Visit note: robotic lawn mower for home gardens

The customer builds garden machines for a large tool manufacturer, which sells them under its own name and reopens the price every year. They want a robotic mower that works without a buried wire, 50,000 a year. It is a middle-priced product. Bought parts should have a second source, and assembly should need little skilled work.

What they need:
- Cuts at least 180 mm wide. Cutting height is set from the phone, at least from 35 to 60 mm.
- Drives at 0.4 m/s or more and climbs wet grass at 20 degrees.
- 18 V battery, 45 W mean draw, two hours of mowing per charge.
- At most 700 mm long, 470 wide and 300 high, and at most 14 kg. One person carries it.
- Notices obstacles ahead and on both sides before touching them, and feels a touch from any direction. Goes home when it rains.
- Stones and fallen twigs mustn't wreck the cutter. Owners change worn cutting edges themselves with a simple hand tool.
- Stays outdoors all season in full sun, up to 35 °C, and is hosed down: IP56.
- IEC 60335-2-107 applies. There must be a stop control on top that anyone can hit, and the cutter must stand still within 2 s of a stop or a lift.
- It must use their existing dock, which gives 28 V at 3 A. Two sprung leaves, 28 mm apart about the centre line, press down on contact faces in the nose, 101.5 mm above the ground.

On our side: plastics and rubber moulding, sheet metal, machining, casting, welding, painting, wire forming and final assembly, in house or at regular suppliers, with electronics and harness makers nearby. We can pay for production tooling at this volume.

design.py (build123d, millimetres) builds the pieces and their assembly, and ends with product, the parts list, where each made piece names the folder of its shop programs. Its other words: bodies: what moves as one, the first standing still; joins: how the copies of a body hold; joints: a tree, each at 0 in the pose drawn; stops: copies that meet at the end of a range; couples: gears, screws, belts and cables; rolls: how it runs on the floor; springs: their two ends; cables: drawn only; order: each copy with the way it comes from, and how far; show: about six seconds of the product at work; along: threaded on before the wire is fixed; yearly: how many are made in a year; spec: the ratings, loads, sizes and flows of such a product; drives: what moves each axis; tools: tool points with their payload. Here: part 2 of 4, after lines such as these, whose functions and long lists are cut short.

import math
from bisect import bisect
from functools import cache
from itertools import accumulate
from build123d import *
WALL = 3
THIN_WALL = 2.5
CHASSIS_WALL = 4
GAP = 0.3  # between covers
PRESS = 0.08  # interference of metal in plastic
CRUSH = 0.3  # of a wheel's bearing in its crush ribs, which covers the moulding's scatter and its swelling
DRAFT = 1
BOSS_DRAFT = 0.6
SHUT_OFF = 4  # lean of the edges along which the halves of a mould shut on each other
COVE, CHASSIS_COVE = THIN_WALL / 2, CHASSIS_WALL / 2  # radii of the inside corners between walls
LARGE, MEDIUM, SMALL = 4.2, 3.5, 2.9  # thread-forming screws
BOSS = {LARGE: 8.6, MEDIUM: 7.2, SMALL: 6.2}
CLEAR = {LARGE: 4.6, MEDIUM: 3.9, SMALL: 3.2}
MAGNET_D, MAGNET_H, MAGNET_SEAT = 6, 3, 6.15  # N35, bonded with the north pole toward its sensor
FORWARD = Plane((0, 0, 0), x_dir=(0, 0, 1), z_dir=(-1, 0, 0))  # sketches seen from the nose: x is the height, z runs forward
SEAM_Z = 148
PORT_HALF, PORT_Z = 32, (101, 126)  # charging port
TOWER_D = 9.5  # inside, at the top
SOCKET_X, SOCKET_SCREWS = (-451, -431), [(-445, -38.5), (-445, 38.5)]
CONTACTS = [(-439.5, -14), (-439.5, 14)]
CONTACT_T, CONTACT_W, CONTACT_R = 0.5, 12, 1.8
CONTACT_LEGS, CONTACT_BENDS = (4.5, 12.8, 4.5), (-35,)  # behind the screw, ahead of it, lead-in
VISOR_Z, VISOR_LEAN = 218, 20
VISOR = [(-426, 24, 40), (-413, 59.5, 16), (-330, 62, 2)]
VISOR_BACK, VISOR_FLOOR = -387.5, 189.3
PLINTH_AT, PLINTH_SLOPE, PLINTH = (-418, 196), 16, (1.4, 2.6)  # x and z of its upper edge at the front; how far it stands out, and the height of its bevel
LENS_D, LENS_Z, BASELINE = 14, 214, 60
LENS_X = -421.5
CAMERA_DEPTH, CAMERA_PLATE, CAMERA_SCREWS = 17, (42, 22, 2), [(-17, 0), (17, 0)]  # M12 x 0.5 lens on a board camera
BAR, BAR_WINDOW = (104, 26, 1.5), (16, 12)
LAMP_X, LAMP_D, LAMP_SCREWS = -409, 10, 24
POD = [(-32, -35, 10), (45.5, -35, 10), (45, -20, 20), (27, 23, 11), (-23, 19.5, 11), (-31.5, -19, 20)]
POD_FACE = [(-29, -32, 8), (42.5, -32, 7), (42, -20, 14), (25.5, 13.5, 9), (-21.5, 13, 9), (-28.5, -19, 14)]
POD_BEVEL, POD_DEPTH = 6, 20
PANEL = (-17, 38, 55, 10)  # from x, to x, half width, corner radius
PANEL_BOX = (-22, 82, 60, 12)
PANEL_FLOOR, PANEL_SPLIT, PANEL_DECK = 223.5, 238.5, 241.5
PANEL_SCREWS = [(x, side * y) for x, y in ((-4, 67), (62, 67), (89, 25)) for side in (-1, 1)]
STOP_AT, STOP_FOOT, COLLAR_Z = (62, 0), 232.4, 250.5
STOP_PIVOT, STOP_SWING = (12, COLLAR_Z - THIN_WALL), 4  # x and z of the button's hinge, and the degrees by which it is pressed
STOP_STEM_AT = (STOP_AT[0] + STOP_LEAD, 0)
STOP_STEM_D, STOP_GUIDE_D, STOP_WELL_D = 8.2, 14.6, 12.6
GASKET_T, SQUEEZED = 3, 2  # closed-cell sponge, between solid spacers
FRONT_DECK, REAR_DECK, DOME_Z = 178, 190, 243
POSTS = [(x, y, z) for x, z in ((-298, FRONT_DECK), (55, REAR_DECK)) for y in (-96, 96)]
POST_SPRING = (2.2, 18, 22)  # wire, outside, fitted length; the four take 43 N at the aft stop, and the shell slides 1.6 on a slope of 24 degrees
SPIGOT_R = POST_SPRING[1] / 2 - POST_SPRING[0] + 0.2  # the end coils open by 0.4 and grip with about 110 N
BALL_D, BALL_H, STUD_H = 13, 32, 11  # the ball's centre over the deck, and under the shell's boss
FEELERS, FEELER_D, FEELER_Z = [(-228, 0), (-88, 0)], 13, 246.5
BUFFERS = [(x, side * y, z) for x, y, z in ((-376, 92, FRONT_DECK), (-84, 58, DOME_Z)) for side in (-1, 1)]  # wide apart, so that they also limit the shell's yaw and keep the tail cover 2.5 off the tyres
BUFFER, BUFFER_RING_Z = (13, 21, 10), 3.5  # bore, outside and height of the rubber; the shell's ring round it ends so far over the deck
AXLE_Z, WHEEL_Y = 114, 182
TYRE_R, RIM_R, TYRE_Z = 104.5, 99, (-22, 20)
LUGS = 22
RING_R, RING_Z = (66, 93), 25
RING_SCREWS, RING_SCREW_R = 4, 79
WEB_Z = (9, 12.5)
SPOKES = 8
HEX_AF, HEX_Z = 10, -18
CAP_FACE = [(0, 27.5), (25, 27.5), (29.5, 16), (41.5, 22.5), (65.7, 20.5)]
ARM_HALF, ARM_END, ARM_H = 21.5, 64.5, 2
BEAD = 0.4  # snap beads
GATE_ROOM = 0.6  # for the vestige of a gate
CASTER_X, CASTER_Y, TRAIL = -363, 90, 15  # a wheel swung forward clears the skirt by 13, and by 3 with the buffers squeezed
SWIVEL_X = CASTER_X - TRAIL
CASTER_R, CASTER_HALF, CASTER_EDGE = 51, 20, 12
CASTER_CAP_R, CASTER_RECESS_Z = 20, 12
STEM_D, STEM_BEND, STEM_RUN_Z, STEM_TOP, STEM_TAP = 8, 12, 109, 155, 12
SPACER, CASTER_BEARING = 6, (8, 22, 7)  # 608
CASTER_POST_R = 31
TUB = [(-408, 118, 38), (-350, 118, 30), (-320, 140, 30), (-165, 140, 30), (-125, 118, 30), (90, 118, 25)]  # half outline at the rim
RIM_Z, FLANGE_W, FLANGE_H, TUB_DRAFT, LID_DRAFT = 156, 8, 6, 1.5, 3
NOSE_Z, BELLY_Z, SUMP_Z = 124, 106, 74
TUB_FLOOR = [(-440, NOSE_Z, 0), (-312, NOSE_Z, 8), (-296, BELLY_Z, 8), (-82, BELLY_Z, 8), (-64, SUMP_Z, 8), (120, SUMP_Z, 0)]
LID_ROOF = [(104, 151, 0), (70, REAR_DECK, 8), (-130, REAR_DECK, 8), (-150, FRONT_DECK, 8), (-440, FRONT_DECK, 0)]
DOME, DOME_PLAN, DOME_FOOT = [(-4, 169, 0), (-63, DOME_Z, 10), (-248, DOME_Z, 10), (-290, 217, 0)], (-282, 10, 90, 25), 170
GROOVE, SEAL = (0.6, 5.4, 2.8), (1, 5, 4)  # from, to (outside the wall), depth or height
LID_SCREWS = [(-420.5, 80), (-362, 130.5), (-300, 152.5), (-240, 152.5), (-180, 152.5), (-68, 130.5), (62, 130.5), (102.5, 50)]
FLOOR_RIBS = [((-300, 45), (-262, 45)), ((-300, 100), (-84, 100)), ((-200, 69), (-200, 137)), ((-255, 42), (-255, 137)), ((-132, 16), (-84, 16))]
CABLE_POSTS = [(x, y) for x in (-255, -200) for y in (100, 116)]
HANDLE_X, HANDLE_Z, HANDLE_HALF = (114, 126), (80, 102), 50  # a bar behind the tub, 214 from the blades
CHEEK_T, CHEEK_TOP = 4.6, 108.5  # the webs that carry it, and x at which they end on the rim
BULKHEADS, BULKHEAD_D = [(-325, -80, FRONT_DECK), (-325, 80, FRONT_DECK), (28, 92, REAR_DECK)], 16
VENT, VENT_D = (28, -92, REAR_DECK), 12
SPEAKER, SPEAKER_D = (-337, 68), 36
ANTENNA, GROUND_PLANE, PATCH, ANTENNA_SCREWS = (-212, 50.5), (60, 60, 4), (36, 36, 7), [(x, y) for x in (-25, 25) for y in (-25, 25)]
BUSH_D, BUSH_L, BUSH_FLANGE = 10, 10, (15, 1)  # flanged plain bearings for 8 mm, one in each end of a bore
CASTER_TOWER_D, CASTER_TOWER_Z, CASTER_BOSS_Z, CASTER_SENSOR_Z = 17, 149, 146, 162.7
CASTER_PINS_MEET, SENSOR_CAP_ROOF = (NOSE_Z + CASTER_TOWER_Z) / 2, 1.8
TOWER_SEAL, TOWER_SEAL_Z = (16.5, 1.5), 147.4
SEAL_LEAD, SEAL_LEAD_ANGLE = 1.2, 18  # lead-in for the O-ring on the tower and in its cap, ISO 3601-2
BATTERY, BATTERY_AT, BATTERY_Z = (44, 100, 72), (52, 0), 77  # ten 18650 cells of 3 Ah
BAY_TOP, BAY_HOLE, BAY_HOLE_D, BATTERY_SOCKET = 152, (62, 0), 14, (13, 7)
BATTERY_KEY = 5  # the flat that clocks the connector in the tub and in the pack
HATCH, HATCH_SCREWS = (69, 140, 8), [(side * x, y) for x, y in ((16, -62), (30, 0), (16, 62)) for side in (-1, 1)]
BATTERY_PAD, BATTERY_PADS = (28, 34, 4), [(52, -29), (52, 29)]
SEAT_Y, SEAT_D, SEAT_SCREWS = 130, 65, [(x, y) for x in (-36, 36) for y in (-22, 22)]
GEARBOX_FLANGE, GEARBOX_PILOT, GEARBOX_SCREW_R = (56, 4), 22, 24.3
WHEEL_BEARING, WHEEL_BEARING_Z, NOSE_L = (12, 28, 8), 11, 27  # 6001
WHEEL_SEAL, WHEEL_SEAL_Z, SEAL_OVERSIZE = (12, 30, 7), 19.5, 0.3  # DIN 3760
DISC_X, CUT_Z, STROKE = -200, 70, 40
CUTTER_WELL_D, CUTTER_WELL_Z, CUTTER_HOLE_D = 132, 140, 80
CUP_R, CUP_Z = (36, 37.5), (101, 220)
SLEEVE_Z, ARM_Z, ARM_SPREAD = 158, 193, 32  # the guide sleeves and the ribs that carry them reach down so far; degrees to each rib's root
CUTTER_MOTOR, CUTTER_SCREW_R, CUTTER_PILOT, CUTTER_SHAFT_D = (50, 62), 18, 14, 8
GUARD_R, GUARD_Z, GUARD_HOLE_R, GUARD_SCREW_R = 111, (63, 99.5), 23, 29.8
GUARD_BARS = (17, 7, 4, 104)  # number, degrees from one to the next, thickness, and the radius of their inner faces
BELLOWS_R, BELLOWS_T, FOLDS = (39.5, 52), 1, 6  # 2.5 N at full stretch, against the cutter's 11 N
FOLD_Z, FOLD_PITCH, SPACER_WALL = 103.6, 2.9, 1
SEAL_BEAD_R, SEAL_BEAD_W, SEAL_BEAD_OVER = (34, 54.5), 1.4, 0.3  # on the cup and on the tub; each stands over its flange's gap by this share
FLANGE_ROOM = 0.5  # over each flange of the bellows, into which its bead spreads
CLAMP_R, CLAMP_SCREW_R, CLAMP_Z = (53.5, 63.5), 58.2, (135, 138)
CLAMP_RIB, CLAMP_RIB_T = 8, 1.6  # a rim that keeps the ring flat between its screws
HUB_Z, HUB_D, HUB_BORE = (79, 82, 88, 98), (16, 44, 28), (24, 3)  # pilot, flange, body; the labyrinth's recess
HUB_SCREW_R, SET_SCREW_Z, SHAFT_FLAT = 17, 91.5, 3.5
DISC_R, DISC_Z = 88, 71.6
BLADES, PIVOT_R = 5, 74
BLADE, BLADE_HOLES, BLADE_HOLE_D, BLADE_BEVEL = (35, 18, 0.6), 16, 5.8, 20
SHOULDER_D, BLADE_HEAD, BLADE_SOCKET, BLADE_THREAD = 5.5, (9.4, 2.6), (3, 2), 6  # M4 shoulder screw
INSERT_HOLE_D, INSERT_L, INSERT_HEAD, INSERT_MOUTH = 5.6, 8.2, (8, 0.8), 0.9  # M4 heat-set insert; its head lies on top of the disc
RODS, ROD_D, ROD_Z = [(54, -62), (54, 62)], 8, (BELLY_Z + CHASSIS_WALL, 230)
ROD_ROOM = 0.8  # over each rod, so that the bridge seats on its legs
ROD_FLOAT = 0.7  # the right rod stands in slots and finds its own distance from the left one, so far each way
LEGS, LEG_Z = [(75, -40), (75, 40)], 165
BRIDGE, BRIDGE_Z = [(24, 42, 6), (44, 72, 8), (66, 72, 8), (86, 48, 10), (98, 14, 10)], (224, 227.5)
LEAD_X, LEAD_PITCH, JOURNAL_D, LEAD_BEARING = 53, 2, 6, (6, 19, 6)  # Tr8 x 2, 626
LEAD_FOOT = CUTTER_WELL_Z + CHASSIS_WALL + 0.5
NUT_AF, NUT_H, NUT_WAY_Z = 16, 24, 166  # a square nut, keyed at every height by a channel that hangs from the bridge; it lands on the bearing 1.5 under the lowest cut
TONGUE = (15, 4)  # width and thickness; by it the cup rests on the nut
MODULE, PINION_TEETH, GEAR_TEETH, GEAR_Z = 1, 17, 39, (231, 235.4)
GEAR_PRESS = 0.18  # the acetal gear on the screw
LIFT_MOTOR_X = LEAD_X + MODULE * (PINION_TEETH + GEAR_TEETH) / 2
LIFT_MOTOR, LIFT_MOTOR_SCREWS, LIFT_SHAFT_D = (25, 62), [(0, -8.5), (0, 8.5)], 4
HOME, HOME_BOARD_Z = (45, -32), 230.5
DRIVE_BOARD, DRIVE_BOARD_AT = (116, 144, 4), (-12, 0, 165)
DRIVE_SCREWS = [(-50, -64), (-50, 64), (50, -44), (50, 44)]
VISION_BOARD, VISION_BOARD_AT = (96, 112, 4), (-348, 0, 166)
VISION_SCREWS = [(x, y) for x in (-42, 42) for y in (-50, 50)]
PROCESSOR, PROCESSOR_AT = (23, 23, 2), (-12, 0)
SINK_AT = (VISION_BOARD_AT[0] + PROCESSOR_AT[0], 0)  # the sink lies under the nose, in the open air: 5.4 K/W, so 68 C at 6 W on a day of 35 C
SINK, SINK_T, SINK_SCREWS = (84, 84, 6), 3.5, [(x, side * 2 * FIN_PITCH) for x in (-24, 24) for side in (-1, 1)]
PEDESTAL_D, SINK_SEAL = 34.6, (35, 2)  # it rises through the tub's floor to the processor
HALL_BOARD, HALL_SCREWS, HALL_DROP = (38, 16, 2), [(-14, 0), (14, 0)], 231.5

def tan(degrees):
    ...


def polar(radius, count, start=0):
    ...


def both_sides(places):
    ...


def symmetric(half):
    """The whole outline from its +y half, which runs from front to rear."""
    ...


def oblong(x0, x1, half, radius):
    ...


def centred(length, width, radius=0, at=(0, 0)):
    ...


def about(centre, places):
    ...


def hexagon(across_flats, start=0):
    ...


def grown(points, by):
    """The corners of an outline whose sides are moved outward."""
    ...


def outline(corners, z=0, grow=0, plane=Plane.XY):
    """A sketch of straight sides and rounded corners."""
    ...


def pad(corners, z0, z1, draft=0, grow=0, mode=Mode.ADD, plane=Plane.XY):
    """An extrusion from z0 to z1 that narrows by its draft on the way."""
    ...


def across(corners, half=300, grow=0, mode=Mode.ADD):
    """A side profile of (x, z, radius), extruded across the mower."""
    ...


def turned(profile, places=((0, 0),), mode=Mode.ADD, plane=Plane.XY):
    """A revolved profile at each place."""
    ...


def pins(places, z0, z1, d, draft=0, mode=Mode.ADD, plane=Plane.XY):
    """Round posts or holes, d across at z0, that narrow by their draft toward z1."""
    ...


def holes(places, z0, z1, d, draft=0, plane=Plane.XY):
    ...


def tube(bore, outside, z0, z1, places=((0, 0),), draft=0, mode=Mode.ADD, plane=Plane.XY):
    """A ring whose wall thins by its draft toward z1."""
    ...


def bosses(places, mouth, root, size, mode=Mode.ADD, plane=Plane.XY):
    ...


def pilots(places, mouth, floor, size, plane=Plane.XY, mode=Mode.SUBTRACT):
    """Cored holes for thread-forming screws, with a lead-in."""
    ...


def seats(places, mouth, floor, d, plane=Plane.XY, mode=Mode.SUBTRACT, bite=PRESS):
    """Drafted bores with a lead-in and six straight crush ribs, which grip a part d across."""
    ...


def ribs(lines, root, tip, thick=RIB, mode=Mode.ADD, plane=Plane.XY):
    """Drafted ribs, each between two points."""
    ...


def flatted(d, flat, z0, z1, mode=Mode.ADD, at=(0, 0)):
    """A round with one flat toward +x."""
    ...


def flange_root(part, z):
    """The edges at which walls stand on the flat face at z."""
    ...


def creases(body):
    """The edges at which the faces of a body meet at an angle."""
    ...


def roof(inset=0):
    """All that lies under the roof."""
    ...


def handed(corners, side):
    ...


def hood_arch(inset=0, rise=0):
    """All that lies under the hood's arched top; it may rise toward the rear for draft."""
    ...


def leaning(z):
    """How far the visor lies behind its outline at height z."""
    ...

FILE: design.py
def plinth_section(drop, grow):
    """The visor's outline on a plane that rises with the roof."""
    (x0, z0), slope = PLINTH_AT, math.radians(PLINTH_SLOPE)
    plane = Plane((x0, 0, z0 - drop), x_dir=(math.cos(slope), 0, math.sin(slope)), z_dir=(-math.sin(slope), 0, math.cos(slope)))
    along = lambda x: (x + leaning(z0 - drop) - x0) / (math.cos(slope) + math.sin(slope) * tan(VISOR_LEAN))
    return outline([(along(x), y, r) for x, y, r in symmetric(VISOR)], 0, grow, plane)


def visor_body(inset=0):
    proud, bevel = PLINTH
    with BuildPart() as body:
        loft([outline([(x + leaning(z), y, r) for x, y, r in symmetric(VISOR)], z, -inset) for z in (180, 255)], ruled=True)
        if not inset:
            loft([plinth_section(*row) for row in ((-bevel / 2, -proud / 2), (bevel, proud), (40, proud))], ruled=True)
        add(hood_arch(THIN_WALL + 0.1 + inset, BOSS_DRAFT), mode=Mode.INTERSECT)
        split(bisect_by=Plane((VISOR_BACK + leaning(VISOR_FLOOR), 0, VISOR_FLOOR + inset), z_dir=(tan(BOSS_DRAFT), 0, 1)))
    return body.part


def behind_visor(shift=0):
    return [(VISOR_BACK + leaning(150) + shift, 150), (-280, 150), (-280, 280), (VISOR_BACK + leaning(280) + shift, 280)]


@cache
def make_visor():
    bar, seat = both_sides([(LENS_Z, BASELINE / 2 + x) for x, _ in CAMERA_SCREWS]), -LENS_X - CAMERA_DEPTH
    lamp = [(LENS_Z + way * LAMP_SCREWS / 2, 0) for way in (-1, 1)]
    with BuildPart() as room:
        add(visor_body(THIN_WALL))
        across(behind_visor(WALL), mode=Mode.SUBTRACT)
        fillet(creases(room.part) - room.faces().sort_by(Axis.X)[-1].edges(), COVE)
        bosses(bar, seat, 440, SMALL, Mode.SUBTRACT, FORWARD)
        bosses(lamp, -LAMP_X, 440, SMALL, Mode.SUBTRACT, FORWARD)
    with BuildPart() as visor:
        add(visor_body())
        add(room.part, mode=Mode.SUBTRACT)
        across(behind_visor(), mode=Mode.SUBTRACT)
        holes(both_sides([(LENS_Z, BASELINE / 2)]), 410, 440, LENS_D + 0.2, plane=FORWARD)
        holes([(LENS_Z, 0)], 415, 440, LAMP_D, plane=FORWARD)
        for z, y in bar:
            pilots([(z, y)], seat, seat + (17 if abs(y) < BASELINE / 2 else 9), SMALL, FORWARD)
        for (z, y), depth in zip(lamp, (8.5, 16)):
            pilots([(z, y)], -LAMP_X, -LAMP_X + depth, SMALL, FORWARD)
    return visor.part


def pod_body(side, inset=0):
    sections = [(POD_FACE, -inset, -0.6 * inset), (POD, -POD_BEVEL - 0.4 * inset, -inset), (POD, -POD_DEPTH - inset, 0.2 - inset)]
    return Solid.make_loft([outline(handed(corners, side), z, grow).outer_wire() for corners, z, grow in sections], True)


def side_window(side):
    with BuildPart() as window:
        add(pod_body(side))
        with BuildPart(mode=Mode.SUBTRACT) as room:
            add(pod_body(side, THIN_WALL))
            fillet(creases(room.part).filter_by_position(Axis.Z, -POD_DEPTH, 0), COVE)
        bosses(CAMERA_SCREWS, -CAMERA_DEPTH, -2, SMALL)
        pilots(CAMERA_SCREWS, -CAMERA_DEPTH, -THIN_WALL, SMALL)
        turned([(0, -4), (LENS_D / 2 + 0.1, -4), (LENS_D / 2 + 0.1, -0.6), (LENS_D / 2 + 1.2, 0.5), (0, 0.5)], mode=Mode.SUBTRACT)
    return window.part


def make_left_window():
    return side_window(-1)


def make_right_window():
    return side_window(1)


# ======== Rear wheels

def wheel_rim(mode):
    """The hub's rim with the keys that lock the tyre."""
    low, high = TYRE_Z[0] + 2, WEB_Z[1]
    turned([(0, low), (RIM_R, low), (RIM_R - (high - low) * tan(DRAFT), high), (0, high)], mode=mode)
    ribs(zip(polar(RIM_R - 2, LUGS, 90), polar(RIM_R + 3, LUGS, 90)), low, high - 2, 3, mode)


@cache
def make_wheel_hub():
    low, inside, screws = TYRE_Z[0] + 2, RIM_R - CHASSIS_WALL, polar(RING_SCREW_R, RING_SCREWS, 22.5)
    with BuildPart() as hub:
        wheel_rim(Mode.ADD)
        turned([(0, low), (inside, low), (inside - (WEB_Z[0] - low) * tan(DRAFT), WEB_Z[0], CHASSIS_COVE), (0, WEB_Z[0])], mode=Mode.SUBTRACT)
        pins([(0, 0)], WEB_Z[0], HEX_Z, 19, BOSS_DRAFT)
        tube(RIM_R - 2.6, RIM_R + 2.6, WEB_Z[0], low + 6, draft=BOSS_DRAFT)
        ribs(zip(polar(8, SPOKES), polar(RIM_R - 2.5, SPOKES)), WEB_Z[0], HEX_Z + 2, 2.6)
        pad(hexagon(HEX_AF + 0.1), HEX_Z, WEB_Z[0], 0.1, mode=Mode.SUBTRACT)
        turned([(0, HEX_Z), (6.4, HEX_Z), (4.9, HEX_Z + 1.5), (0, HEX_Z + 1.5)], mode=Mode.SUBTRACT)
        holes([(0, 0)], WEB_Z[0], WEB_Z[1], 6.4)
        holes(screws, WEB_Z[0], WEB_Z[1], CLEAR[MEDIUM])
    return hub.part


def lug(sections):
    """One lug along +y, through sections (z, width at the root, width at the tip, radius of the tip)."""
    return Solid.make_loft([outline([(-root / 2, TYRE_R - 2.5), (root / 2, TYRE_R - 2.5), (tip / 2, r), (-tip / 2, r)], z).outer_wire() for z, root, tip, r in sections], True)


@cache
def make_tyre():
    low, high = TYRE_Z
    tip = AXLE_Z - 0.04
    block = lug([(low + 12, 11.5, 7, tip - 0.5), (0, 13, 8, tip), (high - 3, 12, 7.2, tip - 0.4)])
    paddle = lug([(low + 2, 4, 3, tip - 0.5), (0, 9, 4, tip), (high - 5, 4, 3, tip - 0.4)])
    with BuildPart() as tyre:
        turned([(RIM_R - 1.5, low + 2), (TYRE_R - 0.6, low + 2, 1.2), (TYRE_R, 0), (TYRE_R - 0.4, high - 2.5), (TYRE_R - 5, high - 0.5), (RING_R[1] + GATE_ROOM + 0.1, high), (RING_R[1] + GATE_ROOM, WEB_Z[1]), (RIM_R - 1.5, WEB_Z[1])])
        add([Rot(0, 0, 360 * k / LUGS) * block for k in range(LUGS)] + [Rot(0, 0, 360 * (k + 0.5) / LUGS) * paddle for k in range(LUGS)])
        wheel_rim(Mode.SUBTRACT)
    return tyre.part


@cache
def make_wheel_ring():
    (inner, outer), foot, screws = RING_R, WEB_Z[1], polar(RING_SCREW_R, RING_SCREWS, 22.5)
    with BuildPart() as ring:
        turned([(outer - 2.4, foot), (outer, foot), (outer - 0.2, RING_Z - 2.5), (outer - 3.2, RING_Z), (inner + 3.5, RING_Z), (inner + 0.2, RING_Z - 2.5), (inner, foot + 4.5),
                (inner + BEAD, foot + 4.5), (inner + BEAD + 0.1, foot), (inner + 2.6, foot), (inner + 2.8, RING_Z - 4), (inner + 4.5, RING_Z - THIN_WALL), (outer - 4.2, RING_Z - THIN_WALL), (outer - 2.6, RING_Z - 4)])
        bosses(screws, foot, RING_Z - 1, MEDIUM)
        pilots(screws, foot, RING_Z - 2, MEDIUM)
    return ring.part


def cap_body(inset=0):
    """The cap's dished face with its four raised arms, or the room behind it."""
    (_, top), (boss, _), (root, low), (crest, high), (edge, rim) = CAP_FACE
    arm = [(root - 8, -11), (crest - 7, -ARM_HALF, 3), (ARM_END - 2, -ARM_HALF, 6), (ARM_END + 1.5, 0, 50), (ARM_END - 2, ARM_HALF, 6), (crest - 7, ARM_HALF, 3), (root - 8, 11)]
    face = lambda lift: [(root - 0.8 * inset, low + lift - inset), (crest, high + lift - inset), (edge - inset, rim + lift - inset, inset / 2), (edge - inset + 0.15, WEB_Z[1] - inset), (0, WEB_Z[1] - inset)]
    with BuildPart() as body:
        turned([(0, top - inset), (boss - 0.7 * inset, top - inset, inset / 2), *face(0)])
        with BuildPart():
            for k in range(4):
                loft([outline(arm, z - inset, grow - 0.4 * inset, Plane.XY.rotated((0, 0, 90 * k))) for z, grow in ((low - 1, 3.4), (high + ARM_H + 1, -2.8))], ruled=True)
            turned([(0, low + ARM_H - inset), (root - 4, low + ARM_H - inset), (crest, high + ARM_H - inset), (edge - inset - 1, rim + ARM_H - inset, inset / 2), (edge - inset - 1, low - 2 - inset), (0, low - 2 - inset)], mode=Mode.INTERSECT)
    return body.part


@cache
def make_wheel_cap():
    edge, foot = CAP_FACE[-1][0], WEB_Z[1]
    with BuildPart() as cap:
        add(cap_body())
        add(cap_body(2.2), mode=Mode.SUBTRACT)
        turned([(edge - 1, foot + 1), (edge, foot + 1), (RING_R[0] + BEAD - 0.05, foot + 3), (RING_R[0] + BEAD - 0.05, foot + 4.4), (edge - 1, foot + 4.4)])
        split(bisect_by=Plane.YZ.offset(RING_R[0] + BEAD - GATE_ROOM), keep=Keep.BOTTOM)  # a flat in the bead takes the gate
    return cap.part


# ======== Casters

@cache
def make_caster_half():
    """One of two like halves; each has two pegs that go into the other's sockets."""
    seat, cap, floor = CASTER_BEARING[1] / 2, CASTER_CAP_R, CASTER_RECESS_Z
    inside, posts = CASTER_HALF - WALL, polar(CASTER_POST_R, 4, 45)
    with BuildPart() as half:
        turned([(seat - 2.2, 0), (seat + 2.6, 0), (seat + 2.8, floor - WALL), (cap + 2.8, floor - WALL), (cap + 3, inside), (CASTER_R - WALL - 0.3, inside, CASTER_EDGE - WALL), (CASTER_R - WALL, 0),
                (CASTER_R, 0), (CASTER_R - 0.3, CASTER_HALF, CASTER_EDGE), (cap + 0.6, CASTER_HALF), (cap, CASTER_HALF - 0.6), (cap - 0.05, floor + 4), (cap + BEAD + 0.03, floor + 3.4), (cap + BEAD, floor + 2), (cap - 0.1, floor + 1), (cap - 0.13, floor),
                (seat - 2, floor)])
        seats([(0, 0)], floor, SPACER / 2, CASTER_BEARING[1], bite=CRUSH)
        pins(posts[1::2], 0, inside + 1, 7, -BOSS_DRAFT)
        turned([(0, 0), (2.2, 0), (1.9, 0.5), (1.72, inside), (0, inside)], posts[1::2], Mode.SUBTRACT)
        turned([(0, inside + 1), (2.15, inside + 1), (1.94, 0), (1.89, -4.5), (1.4, -5.2), (0, -5.2)], posts[::2])
    return half.part


def make_caster_cap():
    r, floor = CASTER_CAP_R - 0.25, CASTER_RECESS_Z
    with BuildPart() as cap:
        turned([(0, CASTER_HALF - 2), (r - 1.8, CASTER_HALF - 2), (r - 1.6, floor), (r - 0.3, floor), (r + BEAD + 0.2, floor + 2.1), (r + BEAD + 0.2, floor + 3.3), (r, floor + 4.1), (r - 0.1, CASTER_HALF - 0.5), (r - 0.6, CASTER_HALF), (0, CASTER_HALF)])
        split(bisect_by=Plane.YZ.offset(CASTER_CAP_R + BEAD - GATE_ROOM), keep=Keep.BOTTOM)  # a flat in the bead takes the gate
    return cap.part


# ======== Casters' stems and sensors

def stem_path():
    side, low = CASTER_BEARING[2] + 1.5 * SPACER + STEM_BEND, CASTER_R
    return [(TRAIL, -CASTER_BEARING[2] - SPACER / 2, low), (TRAIL, side, low), (0, side, STEM_RUN_Z), (0, 0, STEM_RUN_Z), (0, 0, STEM_TOP)]


@cache
def make_caster_stem():
    ends = Plane(stem_path()[0], z_dir=(0, 1, 0)), Plane(stem_path()[-1], z_dir=(0, 0, -1))
    with BuildPart() as stem:
        with BuildLine() as path:
            FilletPolyline(stem_path(), radius=STEM_BEND)
        with BuildSketch(ends[0]):
            Circle(STEM_D / 2)
        sweep(path=path.wire())
        chamfer(stem.edges().filter_by(lambda e: e.geom_type == GeomType.CIRCLE and min((e.arc_center - end.origin).length for end in ends) < 0.1), 0.5)
        for end in ends:
            turned([(0, 0), (2, 0), (2, STEM_TAP), (1.65, STEM_TAP), (1.65, STEM_TAP + 1.5), (0, STEM_TAP + 2.5)], mode=Mode.SUBTRACT, plane=end)
    return stem.part


def make_sensor_cap():
    """Shuts the caster's tower on an O-ring and carries the lift sensor; the stem stays clear of it."""
    top = CASTER_SENSOR_Z
    with BuildPart() as cap:
        pad(centred(HALL_BOARD[0], 25, 6), top, top - THIN_WALL, DRAFT)
        pins([(0, 0)], top - 1, CASTER_BOSS_Z + 0.2, CASTER_TOWER_D + 6.4, BOSS_DRAFT)
        pins(HALL_SCREWS, top - 1, CASTER_BOSS_Z, 7.4, BOSS_DRAFT)
        holes([(0, 0)], CASTER_BOSS_Z, top - SENSOR_CAP_ROOF, CASTER_TOWER_D + 0.3, BOSS_DRAFT)
        r, cord = TOWER_SEAL[0] / 2 + 0.93 * TOWER_SEAL[1], TOWER_SEAL[1]
        turned([(0, CASTER_BOSS_Z), (r + SEAL_LEAD * tan(SEAL_LEAD_ANGLE), CASTER_BOSS_Z), (r, CASTER_BOSS_Z + SEAL_LEAD, 1), (r, TOWER_SEAL_Z + 0.7 * cord), (0, TOWER_SEAL_Z + 0.7 * cord)], mode=Mode.SUBTRACT)
        holes(HALL_SCREWS, CASTER_BOSS_Z, top, CLEAR[SMALL] + 0.35, BOSS_DRAFT)
    return cap.part


# ======== Chassis

CASTER_SEATS = [Plane((SWIVEL_X, side * CASTER_Y, 0), x_dir=(side, 1, 0), z_dir=(0, 0, 1)) for side in (-1, 1)]
AXLES = [Plane((0, side * SEAT_Y, AXLE_Z), x_dir=(-side, 0, 0), z_dir=(0, side, 0)) for side in (-1, 1)]
CUTTER = Plane((DISC_X, 0, 0))


def tub_towers():
    """The hollow towers under the bridge and the drive board: place, height of the boss, screw."""
    return [(about((DISC_X, 0), LEGS), LEG_Z, LARGE), (about(DRIVE_BOARD_AT, DRIVE_SCREWS[:2]), DRIVE_BOARD_AT[2], SMALL)]

@cache
def tub_body(inset=0):
    """The tub as one solid, or the room inside it; well, battery bay and towers are open to the ground."""
    with BuildPart() as body:
        pad(symmetric(TUB), RIM_Z, 60, TUB_DRAFT, -inset)
        across(TUB_FLOOR + [(120, 200, 0), (-440, 200, 0)], grow=-inset, mode=Mode.INTERSECT)
        turned([(0, 95), (CUTTER_WELL_D / 2 + 1.2 + inset, 95), (CUTTER_WELL_D / 2 + inset, CUTTER_WELL_Z + inset, 1.5 + inset), (0, CUTTER_WELL_Z + inset)], mode=Mode.SUBTRACT, plane=CUTTER)
        fillet(creases(body.part).filter_by_position(Axis.Z, 0, RIM_Z - 1), CHASSIS_COVE + CHASSIS_WALL - inset)
        with BuildPart(mode=Mode.SUBTRACT) as bay:
            pad(centred(*BATTERY[:2], 3, BATTERY_AT), BAY_TOP + inset, 65, -BOSS_DRAFT, 0.4 + inset)
            fillet(bay.faces().sort_by(Axis.Z)[-1].edges(), CHASSIS_COVE + inset)
        for places, z, _ in tub_towers():
            r, top = 4 + 0.8 * inset, z - 16 + inset
            turned([(0, 65), (r + (top - 65) * tan(DRAFT), 65), (r, top, CHASSIS_COVE + inset / 2), (0, top)], places, Mode.SUBTRACT)
        if inset == CHASSIS_WALL:
            roots = creases(body.part).filter_by_position(Axis.Z, 0, NOSE_Z)
            fillet(roots - roots.filter_by_position(Axis.X, TUB_FLOOR[3][0], 0), CHASSIS_COVE)  # on the sump's slope a radius would fill a solid wedge
    return body.part


def axle_seat():
    """The screw bosses round the collar that takes an axle housing."""
    with BuildPart() as seat:
        bosses(SEAT_SCREWS, 0, -15, LARGE)
        ribs([((0.7 * x, 0.7 * y), (x, y)) for x, y in SEAT_SCREWS], -15, -1, 2.4)
        pilots(SEAT_SCREWS, 0, -12.9, LARGE)
    return seat.part


def caster_tower():
    deck, root = NOSE_Z + CHASSIS_WALL, (CASTER_TOWER_D + 0.3) / 2
    seat = root - (CASTER_TOWER_Z - SEAL_LEAD - deck + 1) * tan(BOSS_DRAFT)
    with BuildPart() as tower:
        turned([(0, deck - 1), (root, deck - 1), (seat, CASTER_TOWER_Z - SEAL_LEAD, 1), (seat - SEAL_LEAD * tan(SEAL_LEAD_ANGLE), CASTER_TOWER_Z, 0.2), (0, CASTER_TOWER_Z)])
        pins([(0, 0)], deck - 1, TOWER_SEAL_Z - TOWER_SEAL[1] / 2 - 0.05, CASTER_TOWER_D + 2.3, BOSS_DRAFT)
        bosses(HALL_SCREWS, CASTER_BOSS_Z, deck - 1, SMALL)
        ribs([HALL_SCREWS, ((0, -14), (0, 14))], deck - 1, CASTER_BOSS_Z - 0.1)
        pilots(HALL_SCREWS, CASTER_BOSS_Z, deck, SMALL)
    return tower.part


HANDLE_BAR = oblong(*HANDLE_X, HANDLE_HALF + CHEEK_T / 2, 2)


def behind_cheeks():
    """The side profile of the open room over the handle."""
    (front, _), (_, top) = HANDLE_X, HANDLE_Z
    return [(front, top), (200, top), (200, RIM_Z + 10), (CHEEK_TOP, RIM_Z + 10), (CHEEK_TOP, RIM_Z)]


def handle():
    """A hollow bar on two cheeks. The tail cover's edge lies under it, so the hand first raises the shell, and the bump sensors stop the disc."""
    (front, back), (low, top), wall = HANDLE_X, HANDLE_Z, TUB[-1][0] - CHASSIS_WALL
    lean = (top - low) * tan(DRAFT)
    with BuildPart() as grip:
        ribs([((wall, y), (front + 2, y)) for y in (-HANDLE_HALF, HANDLE_HALF)], RIM_Z, low, CHEEK_T)
        across(behind_cheeks(), mode=Mode.SUBTRACT)
        with BuildPart():
            pad(HANDLE_BAR, top, low, DRAFT)
            across([(front + lean, low, 3.5), (back - lean, low, 3.5), (back + 1, top + 1, 0), (front - 1, top + 1, 0)], mode=Mode.INTERSECT)
        pad(HANDLE_BAR, top, low + WALL, DRAFT, -WALL, Mode.SUBTRACT)
        holes([((front + back) / 2, y) for y in (-40, 0, 40)], low, low + WALL, 3)
    return grip.part


def rod_slot():
    """The slot of the right rod: close along x, and long across the mower."""
    return centred(ROD_D + 0.1, ROD_D + 0.1 + 2 * ROD_FLOAT, ROD_D / 2 - 0.5, RODS[1])


@cache
def make_tub():
    rim, screws, deck, well = symmetric(TUB), both_sides(LID_SCREWS), NOSE_Z + CHASSIS_WALL, CUTTER_WELL_Z + CHASSIS_WALL
    hatch, board, clamp = about(BATTERY_AT, HATCH_SCREWS), about(DRIVE_BOARD_AT, DRIVE_SCREWS[2:]), polar(CLAMP_SCREW_R, 4, 45)
    sink, grip = about(SINK_AT, SINK_SCREWS), handle()
    with BuildPart() as room:
        add(tub_body(CHASSIS_WALL))
        ribs([((a[0], side * a[1]), (b[0], side * b[1])) for a, b in FLOOR_RIBS for side in (-1, 1)], BELLY_Z, BELLY_Z + 13, 2.4, Mode.SUBTRACT)
        pins(both_sides(CABLE_POSTS), BELLY_Z, BELLY_Z + 22, 4, DRAFT, Mode.SUBTRACT)
    with BuildPart() as flange:
        pad(rim, RIM_Z, RIM_Z - 2 * FLANGE_H, TUB_DRAFT)
        pad(rim, RIM_Z, RIM_Z - FLANGE_H, TUB_DRAFT, FLANGE_W)
        fillet(flange_root(flange.part, RIM_Z - FLANGE_H), CHASSIS_COVE)
        pad(rim, RIM_Z, RIM_Z - 2 * FLANGE_H, 0, -CHASSIS_WALL / 2, Mode.SUBTRACT)
    with BuildPart() as outside:
        add(tub_body())
        for axle in AXLES:
            pins([(0, 0)], 0, -15, SEAT_D, -DRAFT, plane=axle)
            fillet(outside.edges(Select.NEW), CHASSIS_COVE)
        add(grip)
        fillet(outside.edges(Select.NEW).filter_by(lambda edge: edge.length > HANDLE_Z[1] - HANDLE_Z[0]), CHASSIS_COVE)
        add(flange.part)
        pins(screws, RIM_Z, RIM_Z - 16, BOSS[LARGE] + 1, DRAFT)
        pins(hatch, SUMP_Z + WALL, SUMP_Z, BOSS[MEDIUM], DRAFT)
        pilots(screws, RIM_Z, RIM_Z - 14, LARGE)
    with BuildPart() as groove:
        pad(rim, RIM_Z, RIM_Z - GROOVE[2], DRAFT, GROOVE[1])
        pad(rim, RIM_Z, RIM_Z - GROOVE[2], -DRAFT, GROOVE[0], Mode.SUBTRACT)
    with BuildPart() as mounts:
        tower = caster_tower()
        add([seat * tower for seat in CASTER_SEATS])
        bosses(clamp, well + 7, well - 1, SMALL, plane=CUTTER)
        foot, low, r = ROD_Z[0] - 1, SLEEVE_Z - BUSH_FLANGE[1] - STROKE, ROD_D / 2 - PRESS / 2
        turned([(r, foot), (r + 6, foot), (r + 6, ROD_Z[0]), (r + 3.2, ROD_Z[0], CHASSIS_COVE), (r + 3, low), (r + 0.5, low), (r, low - 0.6)], RODS[:1], plane=CUTTER)
        pad(rod_slot(), foot, low, DRAFT, 3, plane=CUTTER)
        pad(rod_slot(), foot, low, mode=Mode.SUBTRACT, plane=CUTTER)
        pad(rod_slot(), low, low - 0.6, 40, 0.55, Mode.SUBTRACT, CUTTER)
        r, top = LEAD_BEARING[1] / 2, LEAD_FOOT + LEAD_BEARING[2]
        turned([(r - 2, well - 1), (r + 2.7, well - 1), (r + 2.5, top), (r - 2, top)], [(LEAD_X, 0)], plane=CUTTER)
        for places, z, size in tub_towers():
            bosses(places, z, BAY_TOP - 1, size)
            pilots(places, z, z - 12.5, size)
        bosses(board, DRIVE_BOARD_AT[2], BAY_TOP + 1, SMALL)
        pilots(board, DRIVE_BOARD_AT[2], BAY_TOP + CHASSIS_WALL + 0.2, SMALL)
        bosses(hatch, SUMP_Z + 12.5, SUMP_Z + 1, MEDIUM)
        bosses(sink, NOSE_Z + 12.5, deck - 1, MEDIUM)
        tube(SPEAKER_D + 0.1, SPEAKER_D + 4.5, deck - 1, deck + 4, [SPEAKER], DRAFT)
    with BuildPart() as openings:
        r = GEARBOX_FLANGE[0] / 2 + 0.1
        for axle in AXLES:
            turned([(0, 1), (r + 2.8, 1), (r + 2.8, -1.5), (r + 0.5, -1.5), (r, -2), (r, -5), (r - 0.15, -19), (0, -19)], plane=axle)
        for mouth in (NOSE_Z, CASTER_TOWER_Z):
            seats(both_sides([(SWIVEL_X, CASTER_Y)]), mouth, CASTER_PINS_MEET, BUSH_D, mode=Mode.ADD)
        seats([(LEAD_X, 0)], LEAD_FOOT + LEAD_BEARING[2], LEAD_FOOT, LEAD_BEARING[1], CUTTER, Mode.ADD)
        pins([(DISC_X, 0)], CUTTER_WELL_Z - 1, well + 1, CUTTER_HOLE_D)
        flatted(BAY_HOLE_D, BATTERY_KEY + 0.1, BAY_TOP - 1, BAY_TOP + 5, at=BAY_HOLE)
        r, (bore, cord) = PEDESTAL_D / 2 + 0.3, SINK_SEAL
        turned([(0, NOSE_Z - 1), (bore / 2 + 1.45 * cord, NOSE_Z - 1), (bore / 2 + 1.45 * cord, NOSE_Z + 0.75 * cord), (r, NOSE_Z + 0.75 * cord), (r - 0.05, deck + 1), (0, deck + 1)], [SINK_AT])
        pilots(sink, NOSE_Z, NOSE_Z + 10.5, MEDIUM, mode=Mode.ADD)
        pins(about(SPEAKER, [(0, 0), *polar(9, 6)]), NOSE_Z - 1, deck + 1, 4)
        pilots(clamp, CUTTER_WELL_Z, well + 5.2, SMALL, CUTTER, Mode.ADD)
        pilots(hatch, SUMP_Z, SUMP_Z + 10.5, MEDIUM, mode=Mode.ADD)
    with BuildPart() as tub:
        add(outside.part)
        seat = axle_seat()
        add([axle * seat for axle in AXLES])
        add([room.part, groove.part], mode=Mode.SUBTRACT)
        add(mounts.part)
        add(openings.part, mode=Mode.SUBTRACT)
    return tub.part


@cache
def lid_body(inset=0):
    """The lid as one solid, or the room inside it; the wall keeps its thickness round each corner."""
    above = lambda part, z: creases(part).filter_by_position(Axis.Z, z + 1, DOME_Z + 1)
    with BuildPart() as body:
        pad(symmetric(TUB), RIM_Z, 200, LID_DRAFT, -inset)
        across([(-440, 140, 0), (104, 140, 0), *LID_ROOF], grow=-inset, mode=Mode.INTERSECT)
        fillet(above(body.part, RIM_Z), CHASSIS_COVE + CHASSIS_WALL - inset)
        with BuildPart() as dome:
            pad(oblong(*DOME_PLAN), DOME_FOOT, 250, 4, -inset)
            across([(-290, 160, 0), (DOME[0][0], 160, 0), *DOME], grow=-inset, mode=Mode.INTERSECT)
            fillet(above(dome.part, DOME_FOOT), CHASSIS_COVE + CHASSIS_WALL - inset)
        fillet(above(body.part, RIM_Z), CHASSIS_COVE + inset)
    return body.part


FEELER_SEATS = [Plane((x, y, 0), x_dir=(0, 1, 0), z_dir=(0, 0, 1)) for x, y in FEELERS]


@cache
def make_lid():
    rim, screws, ceiling = symmetric(TUB), both_sides(LID_SCREWS), FRONT_DECK - CHASSIS_WALL
    vision, antenna = about(VISION_BOARD_AT, VISION_SCREWS), about(ANTENNA, ANTENNA_SCREWS)
    with BuildPart() as lid:
        add(lid_body())
        pad(rim, RIM_Z, RIM_Z + CHASSIS_WALL, LID_DRAFT, FLANGE_W)
        fillet(flange_root(lid.part, RIM_Z + CHASSIS_WALL), CHASSIS_COVE)
        pins(screws, RIM_Z, RIM_Z + CHASSIS_WALL, BOSS[LARGE] + 3, BOSS_DRAFT)
        add(lid_body(CHASSIS_WALL), mode=Mode.SUBTRACT)
        holes(screws, RIM_Z, RIM_Z + CHASSIS_WALL, CLEAR[LARGE])
        turned([(SPIGOT_R - 2.6, -1), (SPIGOT_R, -1), (SPIGOT_R, 3), (SPIGOT_R - 0.6, 4), (SPIGOT_R - 2.4, 4)], POSTS)
        r, high = BUFFER[0] / 2, BUFFER[2]
        turned([(0, -1), (r + 0.3, -1), (r + 0.2, high - 0.5), (r - 0.8, high + 0.5), (0, high + 0.5)], BUFFERS)
        holes(BUFFERS, -CHASSIS_WALL, high - THIN_WALL, 2 * (r - WALL), DRAFT)
        for seat in FEELER_SEATS:
            bosses(HALL_SCREWS, HALL_DROP, DOME_Z - 2, SMALL, plane=seat)
            pilots(HALL_SCREWS, HALL_DROP, DOME_Z - 2.6, SMALL, seat)
        tube(6.5, 10.5, DOME_Z - 2, GEAR_Z[1] + 0.5, [(LEAD_X, 0), (LIFT_MOTOR_X, 0)], DRAFT, plane=CUTTER)  # these keep the lift's gears on their shafts
        bosses(vision, VISION_BOARD_AT[2], ceiling + 1, SMALL)
        pilots(vision, VISION_BOARD_AT[2], ceiling + 0.5, SMALL)
        tube(PROCESSOR[0] - 7, PROCESSOR[0] - 2, ceiling + 1, VISION_BOARD_AT[2], [SINK_AT], DRAFT)  # backs the board against the gap pad
        bosses(antenna, HALL_DROP, DOME_Z - 2, SMALL)
        pilots(antenna, HALL_DROP, DOME_Z - 2.6, SMALL)
        holes(BULKHEADS, -5, 1, BULKHEAD_D + 0.3)
        holes([VENT], -5, 1, VENT_D)
    return lid.part


def make_hatch():
    face, (length, width, _) = SUMP_Z - SQUEEZED, BATTERY
    with BuildPart() as hatch:
        pad(centred(*HATCH), face, face - WALL, DRAFT)
        pad(centred(length, width, 3), face, BATTERY_Z, 3, 0.8)
        pad(centred(length, width, 3), face, BATTERY_Z, -3, 0.8 - THIN_WALL, Mode.SUBTRACT)
        ribs([((-length / 2 + 1, y), (length / 2 - 1, y)) for y in (-width / 4, 0, width / 4)], face, BATTERY_Z)
        pins(HATCH_SCREWS, face, SUMP_Z, CLEAR[MEDIUM] + 2.4, DRAFT)
        holes(HATCH_SCREWS, face - WALL, SUMP_Z, CLEAR[MEDIUM] + 0.1, BOSS_DRAFT)
    return hatch.part


HATCH_OPENING, PANEL_OPENING = centred(BATTERY[0] + 3, BATTERY[1] + 3, 4), grown(oblong(*PANEL_BOX), -4)
HATCH_LAND = grown(HATCH_OPENING, 3.2)


def gasket(outer, opening):
    with BuildPart() as sheet:
        pad(outer, 0, GASKET_T)
        pad(opening, 0, GASKET_T, mode=Mode.SUBTRACT)
    return sheet.part


def make_hatch_gasket():
    return gasket(HATCH_LAND, HATCH_OPENING)


def make_battery_pad():
    with BuildPart() as foam:
        pad(centred(*BATTERY_PAD[:2], 3), 0, BATTERY_PAD[2])
    return foam.part


@cache
def make_axle_housing():
    r, seal, screws = WHEEL_BEARING[1] / 2, WHEEL_SEAL[1] / 2, polar(GEARBOX_SCREW_R, 4, 45)
    with BuildPart() as housing:
        pad(centred(86, 67, 9), 0, CHASSIS_WALL, DRAFT)
        pins([(0, 0)], 1, NOSE_L, 2 * seal + 6.2, DRAFT)
        bosses(screws, 12, 1, SMALL)
        for line in zip(polar(r + 1, 4), polar(32, 4)):
            ribs([line], 1, 15, 2.6)
        ribs(zip(polar(r + 1, 4, 45), screws), 1, 10, 2.2)
        turned([(0, CHASSIS_WALL), (r - 0.1, CHASSIS_WALL), (r, WHEEL_BEARING_Z), (r - 1, WHEEL_SEAL_Z), (seal - 0.04, WHEEL_SEAL_Z), (seal + 0.03, NOSE_L - 0.8), (seal + 0.55, NOSE_L), (0, NOSE_L)], mode=Mode.SUBTRACT)
        seats([(0, 0)], WHEEL_SEAL_Z + 1, WHEEL_BEARING_Z, 2 * r, bite=CRUSH)
        ribs(zip(polar(r - 2.2, 6), polar(r + 1, 6)), 1, WHEEL_BEARING_Z)
        turned([(0, 0), (GEARBOX_PILOT / 2 + 0.5, 0), (GEARBOX_PILOT / 2 + 0.05, 0.5), (GEARBOX_PILOT / 2 + 0.05, CHASSIS_WALL), (0, CHASSIS_WALL)], mode=Mode.SUBTRACT)
        holes(SEAT_SCREWS, 0, CHASSIS_WALL, CLEAR[LARGE])
        pilots(screws, 0, 10, SMALL)
    return housing.part


# ======== Cutter and lift

@cache
def make_motor_cup():
    (low, high), (narrow, wide), screws = CUP_Z, CUP_R, polar(GUARD_SCREW_R, 4, 45)
    floor, half = low + WALL, TONGUE[0] / 2
    with BuildPart() as cup:
        turned([(0, low), (narrow, low, 1), (wide, high), (0, high)])
        pins(RODS, high, SLEEVE_Z, BUSH_FLANGE[0] + 1.5, BOSS_DRAFT)
        ribs([(polar(narrow - 1, 1, math.degrees(math.atan2(y, x)) + way * ARM_SPREAD)[0], (x, y)) for x, y in RODS for way in (-1, 1)], high, ARM_Z, WALL)
        pad(oblong(narrow - 2, LEAD_X + half, half, 2), high, high - TONGUE[1], DRAFT)
        ribs([((narrow - 2, y), (LEAD_X - NUT_AF / 2 - 1.5, y)) for y in (-half + 2, half - 2)], high - 1, high - 14, THIN_WALL)
        pins([HOME], high, high - 5.5, MAGNET_D + 4, DRAFT)
        turned([(0, floor), (narrow - WALL, floor, 1), (wide - WALL, high), (0, high)], mode=Mode.SUBTRACT)
        for mouth, way in ((SLEEVE_Z, 1), (high, -1)):
            seats(RODS, mouth, mouth + way * BUSH_L, BUSH_D)
            holes(RODS, mouth + way * BUSH_L, (SLEEVE_Z + high) / 2, BUSH_D - 0.3, BOSS_DRAFT)
        holes([(LEAD_X, 0)], high - TONGUE[1], high, 9)
        holes([HOME], high, high - MAGNET_H, MAGNET_SEAT)
        turned([(8, low + 1), (11, low + 1), (10.8, low - 5), (8.4, low - 5), (8, low - 4.5)])
        holes([(0, 0)], low - 1, floor, CUTTER_PILOT + 0.1)
        holes(polar(CUTTER_SCREW_R, 4), low, floor, 4.5)
        pins(screws, floor + 9, floor - 1, BOSS[MEDIUM] - 0.4, -BOSS_DRAFT)
        pilots(screws, low, floor + 7, MEDIUM)
    return cup.part


def guard_front():
    """The side profile that opens the guard to the standing grass."""
    return [(-130, 50, 0), (-45, 50, 0), (-45, GUARD_Z[0] - 6, 0), (-80, GUARD_Z[0] + 20, 10), (-130, GUARD_Z[0] + 20, 0)]


def guard_bars():
    """Upright bars in the guard's front opening, which keep a foot out and let grass through."""
    (low, top), (count, pitch, thick, inside) = GUARD_Z, GUARD_BARS
    headings = [180 + pitch * (k - (count - 1) / 2) for k in range(count)]
    with BuildPart(mode=Mode.PRIVATE) as bars:
        ribs([(polar(inside, 1, a)[0], polar(GUARD_R + 1, 1, a)[0]) for a in headings], top, low, thick)
        turned([(0, low), (GUARD_R - 0.2, low), (GUARD_R - 3.2, top - 0.2, 12), (0, top - 0.2)], mode=Mode.INTERSECT)  # just inside the guard's outer face
    return bars.part


@cache
def make_guard():
    low, top = GUARD_Z
    with BuildPart() as guard:
        turned([(GUARD_HOLE_R, top - WALL), (GUARD_R - 3 - WALL, top - WALL, 9), (GUARD_R - WALL, low), (GUARD_R, low), (GUARD_R - 3, top, 12), (GUARD_HOLE_R, top)])
        ribs(zip(polar(38, 8, 22.5), polar(GUARD_R - 12, 8, 22.5)), top - 1, top - 9)
        across(guard_front(), mode=Mode.SUBTRACT)
        add(guard_bars())
        pins(polar(GUARD_SCREW_R, 4, 45), top, CUP_Z[0], CLEAR[MEDIUM] + 2 * SPACER_WALL, DRAFT)
        holes(polar(GUARD_SCREW_R, 4, 45), top - WALL, CUP_Z[0], CLEAR[MEDIUM] + 0.1, BOSS_DRAFT)
    return guard.part


def bellows_fold(shift=0):
    """The middle of the bellows' wall from the cup up to the tub, or a face that lies further out by shift."""
    corners = []
    for k in range(2 * FOLDS):
        way = -1 if k % 2 else 1
        corners += [(r + shift, FOLD_Z + k * FOLD_PITCH - way * shift, FOLD_PITCH / 2 - 0.1 + (shift if r == BELLOWS_R[1] else -shift)) for r in BELLOWS_R[::way]]
    return corners


@cache
def make_bellows():
    """Each flange is thinner than the spacers that go through it, and seals by a bead on the dry side of its screws."""
    r, half, hole, tip = BELLOWS_R[0], BELLOWS_T / 2, GUARD_HOLE_R + 0.5, SEAL_BEAD_W / 2
    gaps = (GUARD_Z[1], CUP_Z[0]), (CLAMP_Z[1], CUTTER_WELL_Z)
    (z0, z1), (z2, z3) = ((low, high - FLANGE_ROOM) for low, high in gaps)
    with BuildPart() as bellows:
        turned([(hole, z0), (r + half, z0), *bellows_fold(half), (r + half, z2), (CLAMP_R[1], z2), (CLAMP_R[1], z3), (r - half, z3), *bellows_fold(-half)[::-1], (r - half, z1), (hole, z1)])
        for bead, (low, high) in zip(SEAL_BEAD_R, gaps):
            crest = high + SEAL_BEAD_OVER * (high - low)
            turned([(bead - tip, low), (bead + tip, low), (bead + tip, crest, tip - 0.1), (bead - tip, crest, tip - 0.1)])
        holes(polar(GUARD_SCREW_R, 4, 45), z0, z1, CLEAR[MEDIUM] + 2 * SPACER_WALL + 0.1)
        holes(polar(CLAMP_SCREW_R, 4, 45), z2, z3, CLEAR[SMALL] + 2 * SPACER_WALL + 0.1)
    return bellows.part


def make_clamp_ring():
    rim = CLAMP_R[1] - 0.1
    with BuildPart() as ring:
        tube(2 * CLAMP_R[0], 2 * CLAMP_R[1], CLAMP_Z[1], CLAMP_Z[0], draft=2)
        tube(2 * (rim - CLAMP_RIB_T), 2 * rim, CLAMP_Z[0], CLAMP_Z[0] - CLAMP_RIB, draft=DRAFT)
        fillet(ring.edges().filter_by(GeomType.CIRCLE).group_by(Axis.Z)[1].sort_by(SortBy.RADIUS)[1], CLAMP_RIB_T / 2)
        pins(polar(CLAMP_SCREW_R, 4, 45), CLAMP_Z[1], CUTTER_WELL_Z, CLEAR[SMALL] + 2 * SPACER_WALL, DRAFT)
        holes(polar(CLAMP_SCREW_R, 4, 45), CLAMP_Z[0], CUTTER_WELL_Z, CLEAR[SMALL] + 0.1, BOSS_DRAFT)
    return ring.part


def make_guide_rod():
    with BuildPart() as rod:
        with Locations((0, 0, ROD_Z[0])):
            Cylinder(ROD_D / 2, ROD_Z[1] - ROD_Z[0], align=(Align.CENTER, Align.CENTER, Align.MIN))
    return rod.part


@cache
def make_bridge():
    (low, top), stop, home = BRIDGE_Z, CUP_Z[1] + BUSH_FLANGE[1], about(HOME, HALL_SCREWS)
    way, ceiling = NUT_AF / 2 + 0.15, ROD_Z[1] + ROD_ROOM
    with BuildPart() as bridge:
        pad(symmetric(BRIDGE), low, top, DRAFT)
        pins(LEGS, LEG_Z, low + 1, TOWER_D + 2 * THIN_WALL, -BOSS_DRAFT)
        pins(RODS, low, stop, ROD_D + 6.4, 3)
        pins(RODS, top, ceiling + THIN_WALL, ROD_D + 6.4, 3)
        pad(oblong(LEAD_X - way, LEAD_X + way + 3.2, way + 3.2, 1), low + 1, NUT_WAY_Z, BOSS_DRAFT)
        fillet(flange_root(bridge.part, low) + flange_root(bridge.part, top), COVE)
        with BuildPart(mode=Mode.SUBTRACT) as channel:
            pad(oblong(LEAD_X - 2 * way, LEAD_X + way, way, 0), low, NUT_WAY_Z, -BOSS_DRAFT)
            fillet(channel.edges() - channel.faces().sort_by(Axis.Z)[0].edges(), COVE)
        holes(LEGS, LEG_Z + WALL, top, TOWER_D, -BOSS_DRAFT)
        holes(LEGS, LEG_Z, LEG_Z + WALL, CLEAR[LARGE])
        turned([(0, stop), (ROD_D / 2 + 0.6, stop), (ROD_D / 2 + 0.12, stop + 0.8), (ROD_D / 2 + 0.02, ceiling), (0, ceiling)], RODS[:1], Mode.SUBTRACT)
        pad(rod_slot(), stop, ceiling, mode=Mode.SUBTRACT)
        pad(rod_slot(), stop, stop + 0.8, 35, 0.6, Mode.SUBTRACT)
        holes([(LEAD_X, 0)], low, top, JOURNAL_D + 0.2)
        holes([(LIFT_MOTOR_X, 0)], low, top, 7.1)
        holes(about((LIFT_MOTOR_X, 0), LIFT_MOTOR_SCREWS), low, top, 3.4)
        bosses(home, HOME_BOARD_Z, top - 1, SMALL)
        bosses(home, low - 2.5, low + 1, SMALL)
        pilots(home, HOME_BOARD_Z, low - 2.5, SMALL)
    return bridge.part


def spur_gear(teeth, shaft, press, hub, hub_z):
    """Involute teeth of 20 degrees, with 0.2 of backlash in the pair."""
    pitch = MODULE * teeth / 2
    base, tip, root = pitch * math.cos(math.radians(20)), pitch + MODULE, pitch - 1.25 * MODULE
    involute = lambda r: math.tan(a := math.acos(min(base / r, 1))) - a
    half = lambda r: (math.pi * MODULE / 2 - 0.1) / (2 * pitch) + involute(pitch) - involute(r)
    radii = [root + (tip - root) * k / 5 for k in range(6)]
    flanks = [[(r * math.cos(a := math.radians(360 * k / teeth) + way * half(r)), r * math.sin(a)) for r in radii[::-way]] for k in range(teeth) for way in (-1, 1)]
    with BuildPart() as gear:
        with BuildSketch(Plane.XY.offset(GEAR_Z[0])):
            with BuildLine():
                add([edge for flank, after in zip(flanks, flanks[1:] + flanks[:1]) for edge in (Edge.make_spline(flank), Edge.make_line(flank[-1], after[0]))])
            make_face()
        extrude(amount=GEAR_Z[1] - GEAR_Z[0])
        pins([(0, 0)], GEAR_Z[0], hub_z, hub, DRAFT)
        flatted(shaft - press, shaft / 2 - 0.5, hub_z, GEAR_Z[1], Mode.SUBTRACT)
    return gear.part


def make_lift_gear():
    return spur_gear(GEAR_TEETH, JOURNAL_D, GEAR_PRESS, 12, BRIDGE_Z[1] + 0.3)


def make_lift_pinion():
    return spur_gear(PINION_TEETH, LIFT_SHAFT_D, PRESS, 9, BRIDGE_Z[1] + 1)


def make_disc_hub():
    (z0, z1, z2, z3), (pilot, flange, body), bore, edge = HUB_Z, [d / 2 for d in HUB_D], CUTTER_SHAFT_D / 2, 0.5
    with BuildPart() as hub:
        turned([(bore, z0), (pilot - edge, z0), (pilot, z0 + edge), (pilot, z1), (flange - edge, z1), (flange, z1 + edge), (flange, z2 - edge), (flange - edge, z2), (body, z2), (body, z3 - edge), (body - edge, z3),
                (HUB_BORE[0] / 2, z3), (HUB_BORE[0] / 2, z3 - HUB_BORE[1]), (bore + edge, z3 - HUB_BORE[1]), (bore, z3 - HUB_BORE[1] - edge)])
        holes(polar(HUB_SCREW_R, 3, 60), z1, z2, 4)
        holes([(0, SET_SCREW_Z)], 0, body + 1, 4, plane=Plane.YZ)
    return hub.part


@cache
def make_disc():
    seat, low, pivots = HUB_Z[1], DISC_Z, polar(PIVOT_R, BLADES)
    with BuildPart() as disc:
        turned([(HUB_D[0] / 2 + 0.05, seat - WALL), (24, seat - WALL, 4), (43, low, 8), (DISC_R - 0.3, low, 4), (DISC_R, low + 8), (DISC_R - THIN_WALL, low + 8), (DISC_R - THIN_WALL - 0.3, low + WALL, 1.5),
                (43.7, low + WALL, 5), (24.7, seat, 7), (HUB_D[0] / 2 + 0.05, seat)])
        ribs(zip(polar(36, BLADES), polar(DISC_R - 1.5, BLADES)), low + 2.9, low + 6.5)
        pins(pivots, low + 1, low + INSERT_L, 2 * INSERT_HOLE_D, DRAFT)
        holes(pivots, low, low + INSERT_L, INSERT_HOLE_D)
        holes(polar(HUB_SCREW_R, 3, 60), seat - WALL, seat, 4.5)
    return disc.part


def make_blade():
    """Reversible: two holes and two edges."""
    length, width, thick = BLADE
    with BuildPart() as blade:
        pad(centred(length, width, 1), 0, thick)
        with BuildSketch(Plane.YZ):
            Trapezoid(width, thick, BLADE_BEVEL, align=(Align.CENTER, Align.MIN))
        extrude(amount=length, both=True, mode=Mode.INTERSECT)
        holes(polar(BLADE_HOLES / 2, 2), 0, thick, BLADE_HOLE_D)
    return blade.part


def blade_screw_profile(thread=4):
    shoulder, (head, high) = DISC_Z - CUT_Z, BLADE_HEAD
    return [(0, high), (head / 2 - 1, high), (head / 2, high - 1), (head / 2, 0), (SHOULDER_D / 2, 0), (SHOULDER_D / 2, -shoulder), (thread / 2, -shoulder), (thread / 2, -shoulder - BLADE_THREAD + 0.5), (1.4, -shoulder - BLADE_THREAD), (0, -shoulder - BLADE_THREAD)]


def make_blade_screw():
    with BuildPart() as screw:
        turned(blade_screw_profile())
        pad(hexagon(BLADE_SOCKET[0]), BLADE_HEAD[1], BLADE_HEAD[1] - BLADE_SOCKET[1], mode=Mode.SUBTRACT)
    return screw.part


# ======== Bump mounts, charging port and camera bar

def make_ball_socket():
    """Sits in the top of a post's spring and lets go of the ball at about 75 N; z = 0 is the ball's centre."""
    seat, coil, r = POST_SPRING[2] - BALL_H, SPIGOT_R, BALL_D / 2
    with BuildPart() as socket:
        turned([(0, seat), (coil - 2.2, seat), (coil - 2.1, seat - 4), (coil - 0.6, seat - 4), (coil, seat - 3), (coil, seat), (coil + 2, seat), (coil + 1.98, seat + 2), (r + 1.3, seat + 3), (r + 1.15, 3.6), (r + 0.4, 3.6), (r - 0.25, 2.1), (0, 2.1)])
        Sphere(r + 0.03, mode=Mode.SUBTRACT)
        holes([(0, 0)], seat, -r + 2, 2 * coil - 4.4, DRAFT)
        ribs([polar(12, 2, start) for start in (0, 90)], 4, -4.5, 1.8, Mode.SUBTRACT)
    return socket.part


SOCKET_MOUTH = Plane((SOCKET_X[0], 0, SEAM_Z - GAP - WALL), z_dir=(1, 0, tan(SHUT_OFF)))


@cache
def make_charge_socket():
    (front, back), top, floor = SOCKET_X, SEAM_Z - GAP - WALL, PORT_Z[0]
    with BuildPart() as socket:
        pad(oblong(front - 10, back, PORT_HALF + 3.2, 4), top, floor - THIN_WALL, DRAFT)
        pins(SOCKET_SCREWS, top, top - 13, BOSS[MEDIUM] + 1, DRAFT)
        pad(oblong(front - 10, back, PORT_HALF + 3.2, 4), top, floor, DRAFT, -THIN_WALL, Mode.SUBTRACT)
        split(bisect_by=SOCKET_MOUTH)
        bosses(CONTACTS, floor - 11, floor - 1, SMALL)
        pilots(CONTACTS, floor, floor - 9.7, SMALL)
        pilots(SOCKET_SCREWS, top, top - 11, MEDIUM)
    return socket.part

def make_charge_contact():
    """Lies flat on the socket's floor, where a sprung leaf of the dock wipes onto it; x runs forward from its screw."""
    behind, *legs = CONTACT_LEGS
    middle, heading = [Vector(-behind, CONTACT_T / 2), Vector(legs[0], CONTACT_T / 2)], 0
    for leg, bend in zip(legs[1:], CONTACT_BENDS):
        heading += bend
        middle.append(middle[-1] + Vector(leg, 0).rotate(Axis.Z, heading))
    with BuildPart() as contact:
        with BuildSketch(Plane.XZ):
            with BuildLine():
                FilletPolyline(middle, radius=CONTACT_R + CONTACT_T / 2)
            trace(line_width=CONTACT_T)
        extrude(amount=CONTACT_W / 2, both=True)
        holes([(0, 0)], 0, CONTACT_T, CLEAR[SMALL])
    return contact.part


BAR_WINDOWS = [centred(*BAR_WINDOW, 2, (k * BASELINE / 2, 0)) for k in (-1, 0, 1)]
BAR_HOLES = [hole for eye in polar(BASELINE / 2, 2) for hole in about(eye, CAMERA_SCREWS)]


def make_camera_bar():
    with BuildPart() as bar:
        pad(centred(*BAR[:2], 4), 0, BAR[2])
        for window in BAR_WINDOWS:
            pad(window, 0, BAR[2], mode=Mode.SUBTRACT)
        holes(BAR_HOLES, 0, BAR[2], CLEAR[SMALL])
    return bar.part


# ======== Control panel

STOP_SEAT = Plane((*STOP_AT, 0), x_dir=(0, -1, 0), z_dir=(0, 0, 1))


def panel_ears(z0, z1, mode=Mode.ADD):
    for x, y in PANEL_SCREWS:
        pad(centred(16, 12, 4, (x - 2.5, y)) if x > PANEL_BOX[1] else centred(12, 16, 4, (x, y - math.copysign(2.5, y))), z0, z1, 3, mode=mode)


def panel_crown(inset=0):
    """The part of the panel that shows in the roof, or the room under it."""
    with BuildPart() as crown:
        pad(oblong(*PANEL), PANEL_SPLIT + 1 - inset, 275, BOSS_DRAFT, -0.1 - inset)
        add(roof(inset), mode=Mode.INTERSECT)
    return crown.part


STOP_HINGE = Axis((STOP_PIVOT[0], 0, STOP_PIVOT[1]), (0, 1, 0))
STOP_FLOOR = Vertex(STOP_STEM_AT[0] + STOP_STEM_D / 2 - 0.4, 0, STOP_FOOT).rotate(STOP_HINGE, STOP_SWING).center().Z  # where the heel of the stem comes down
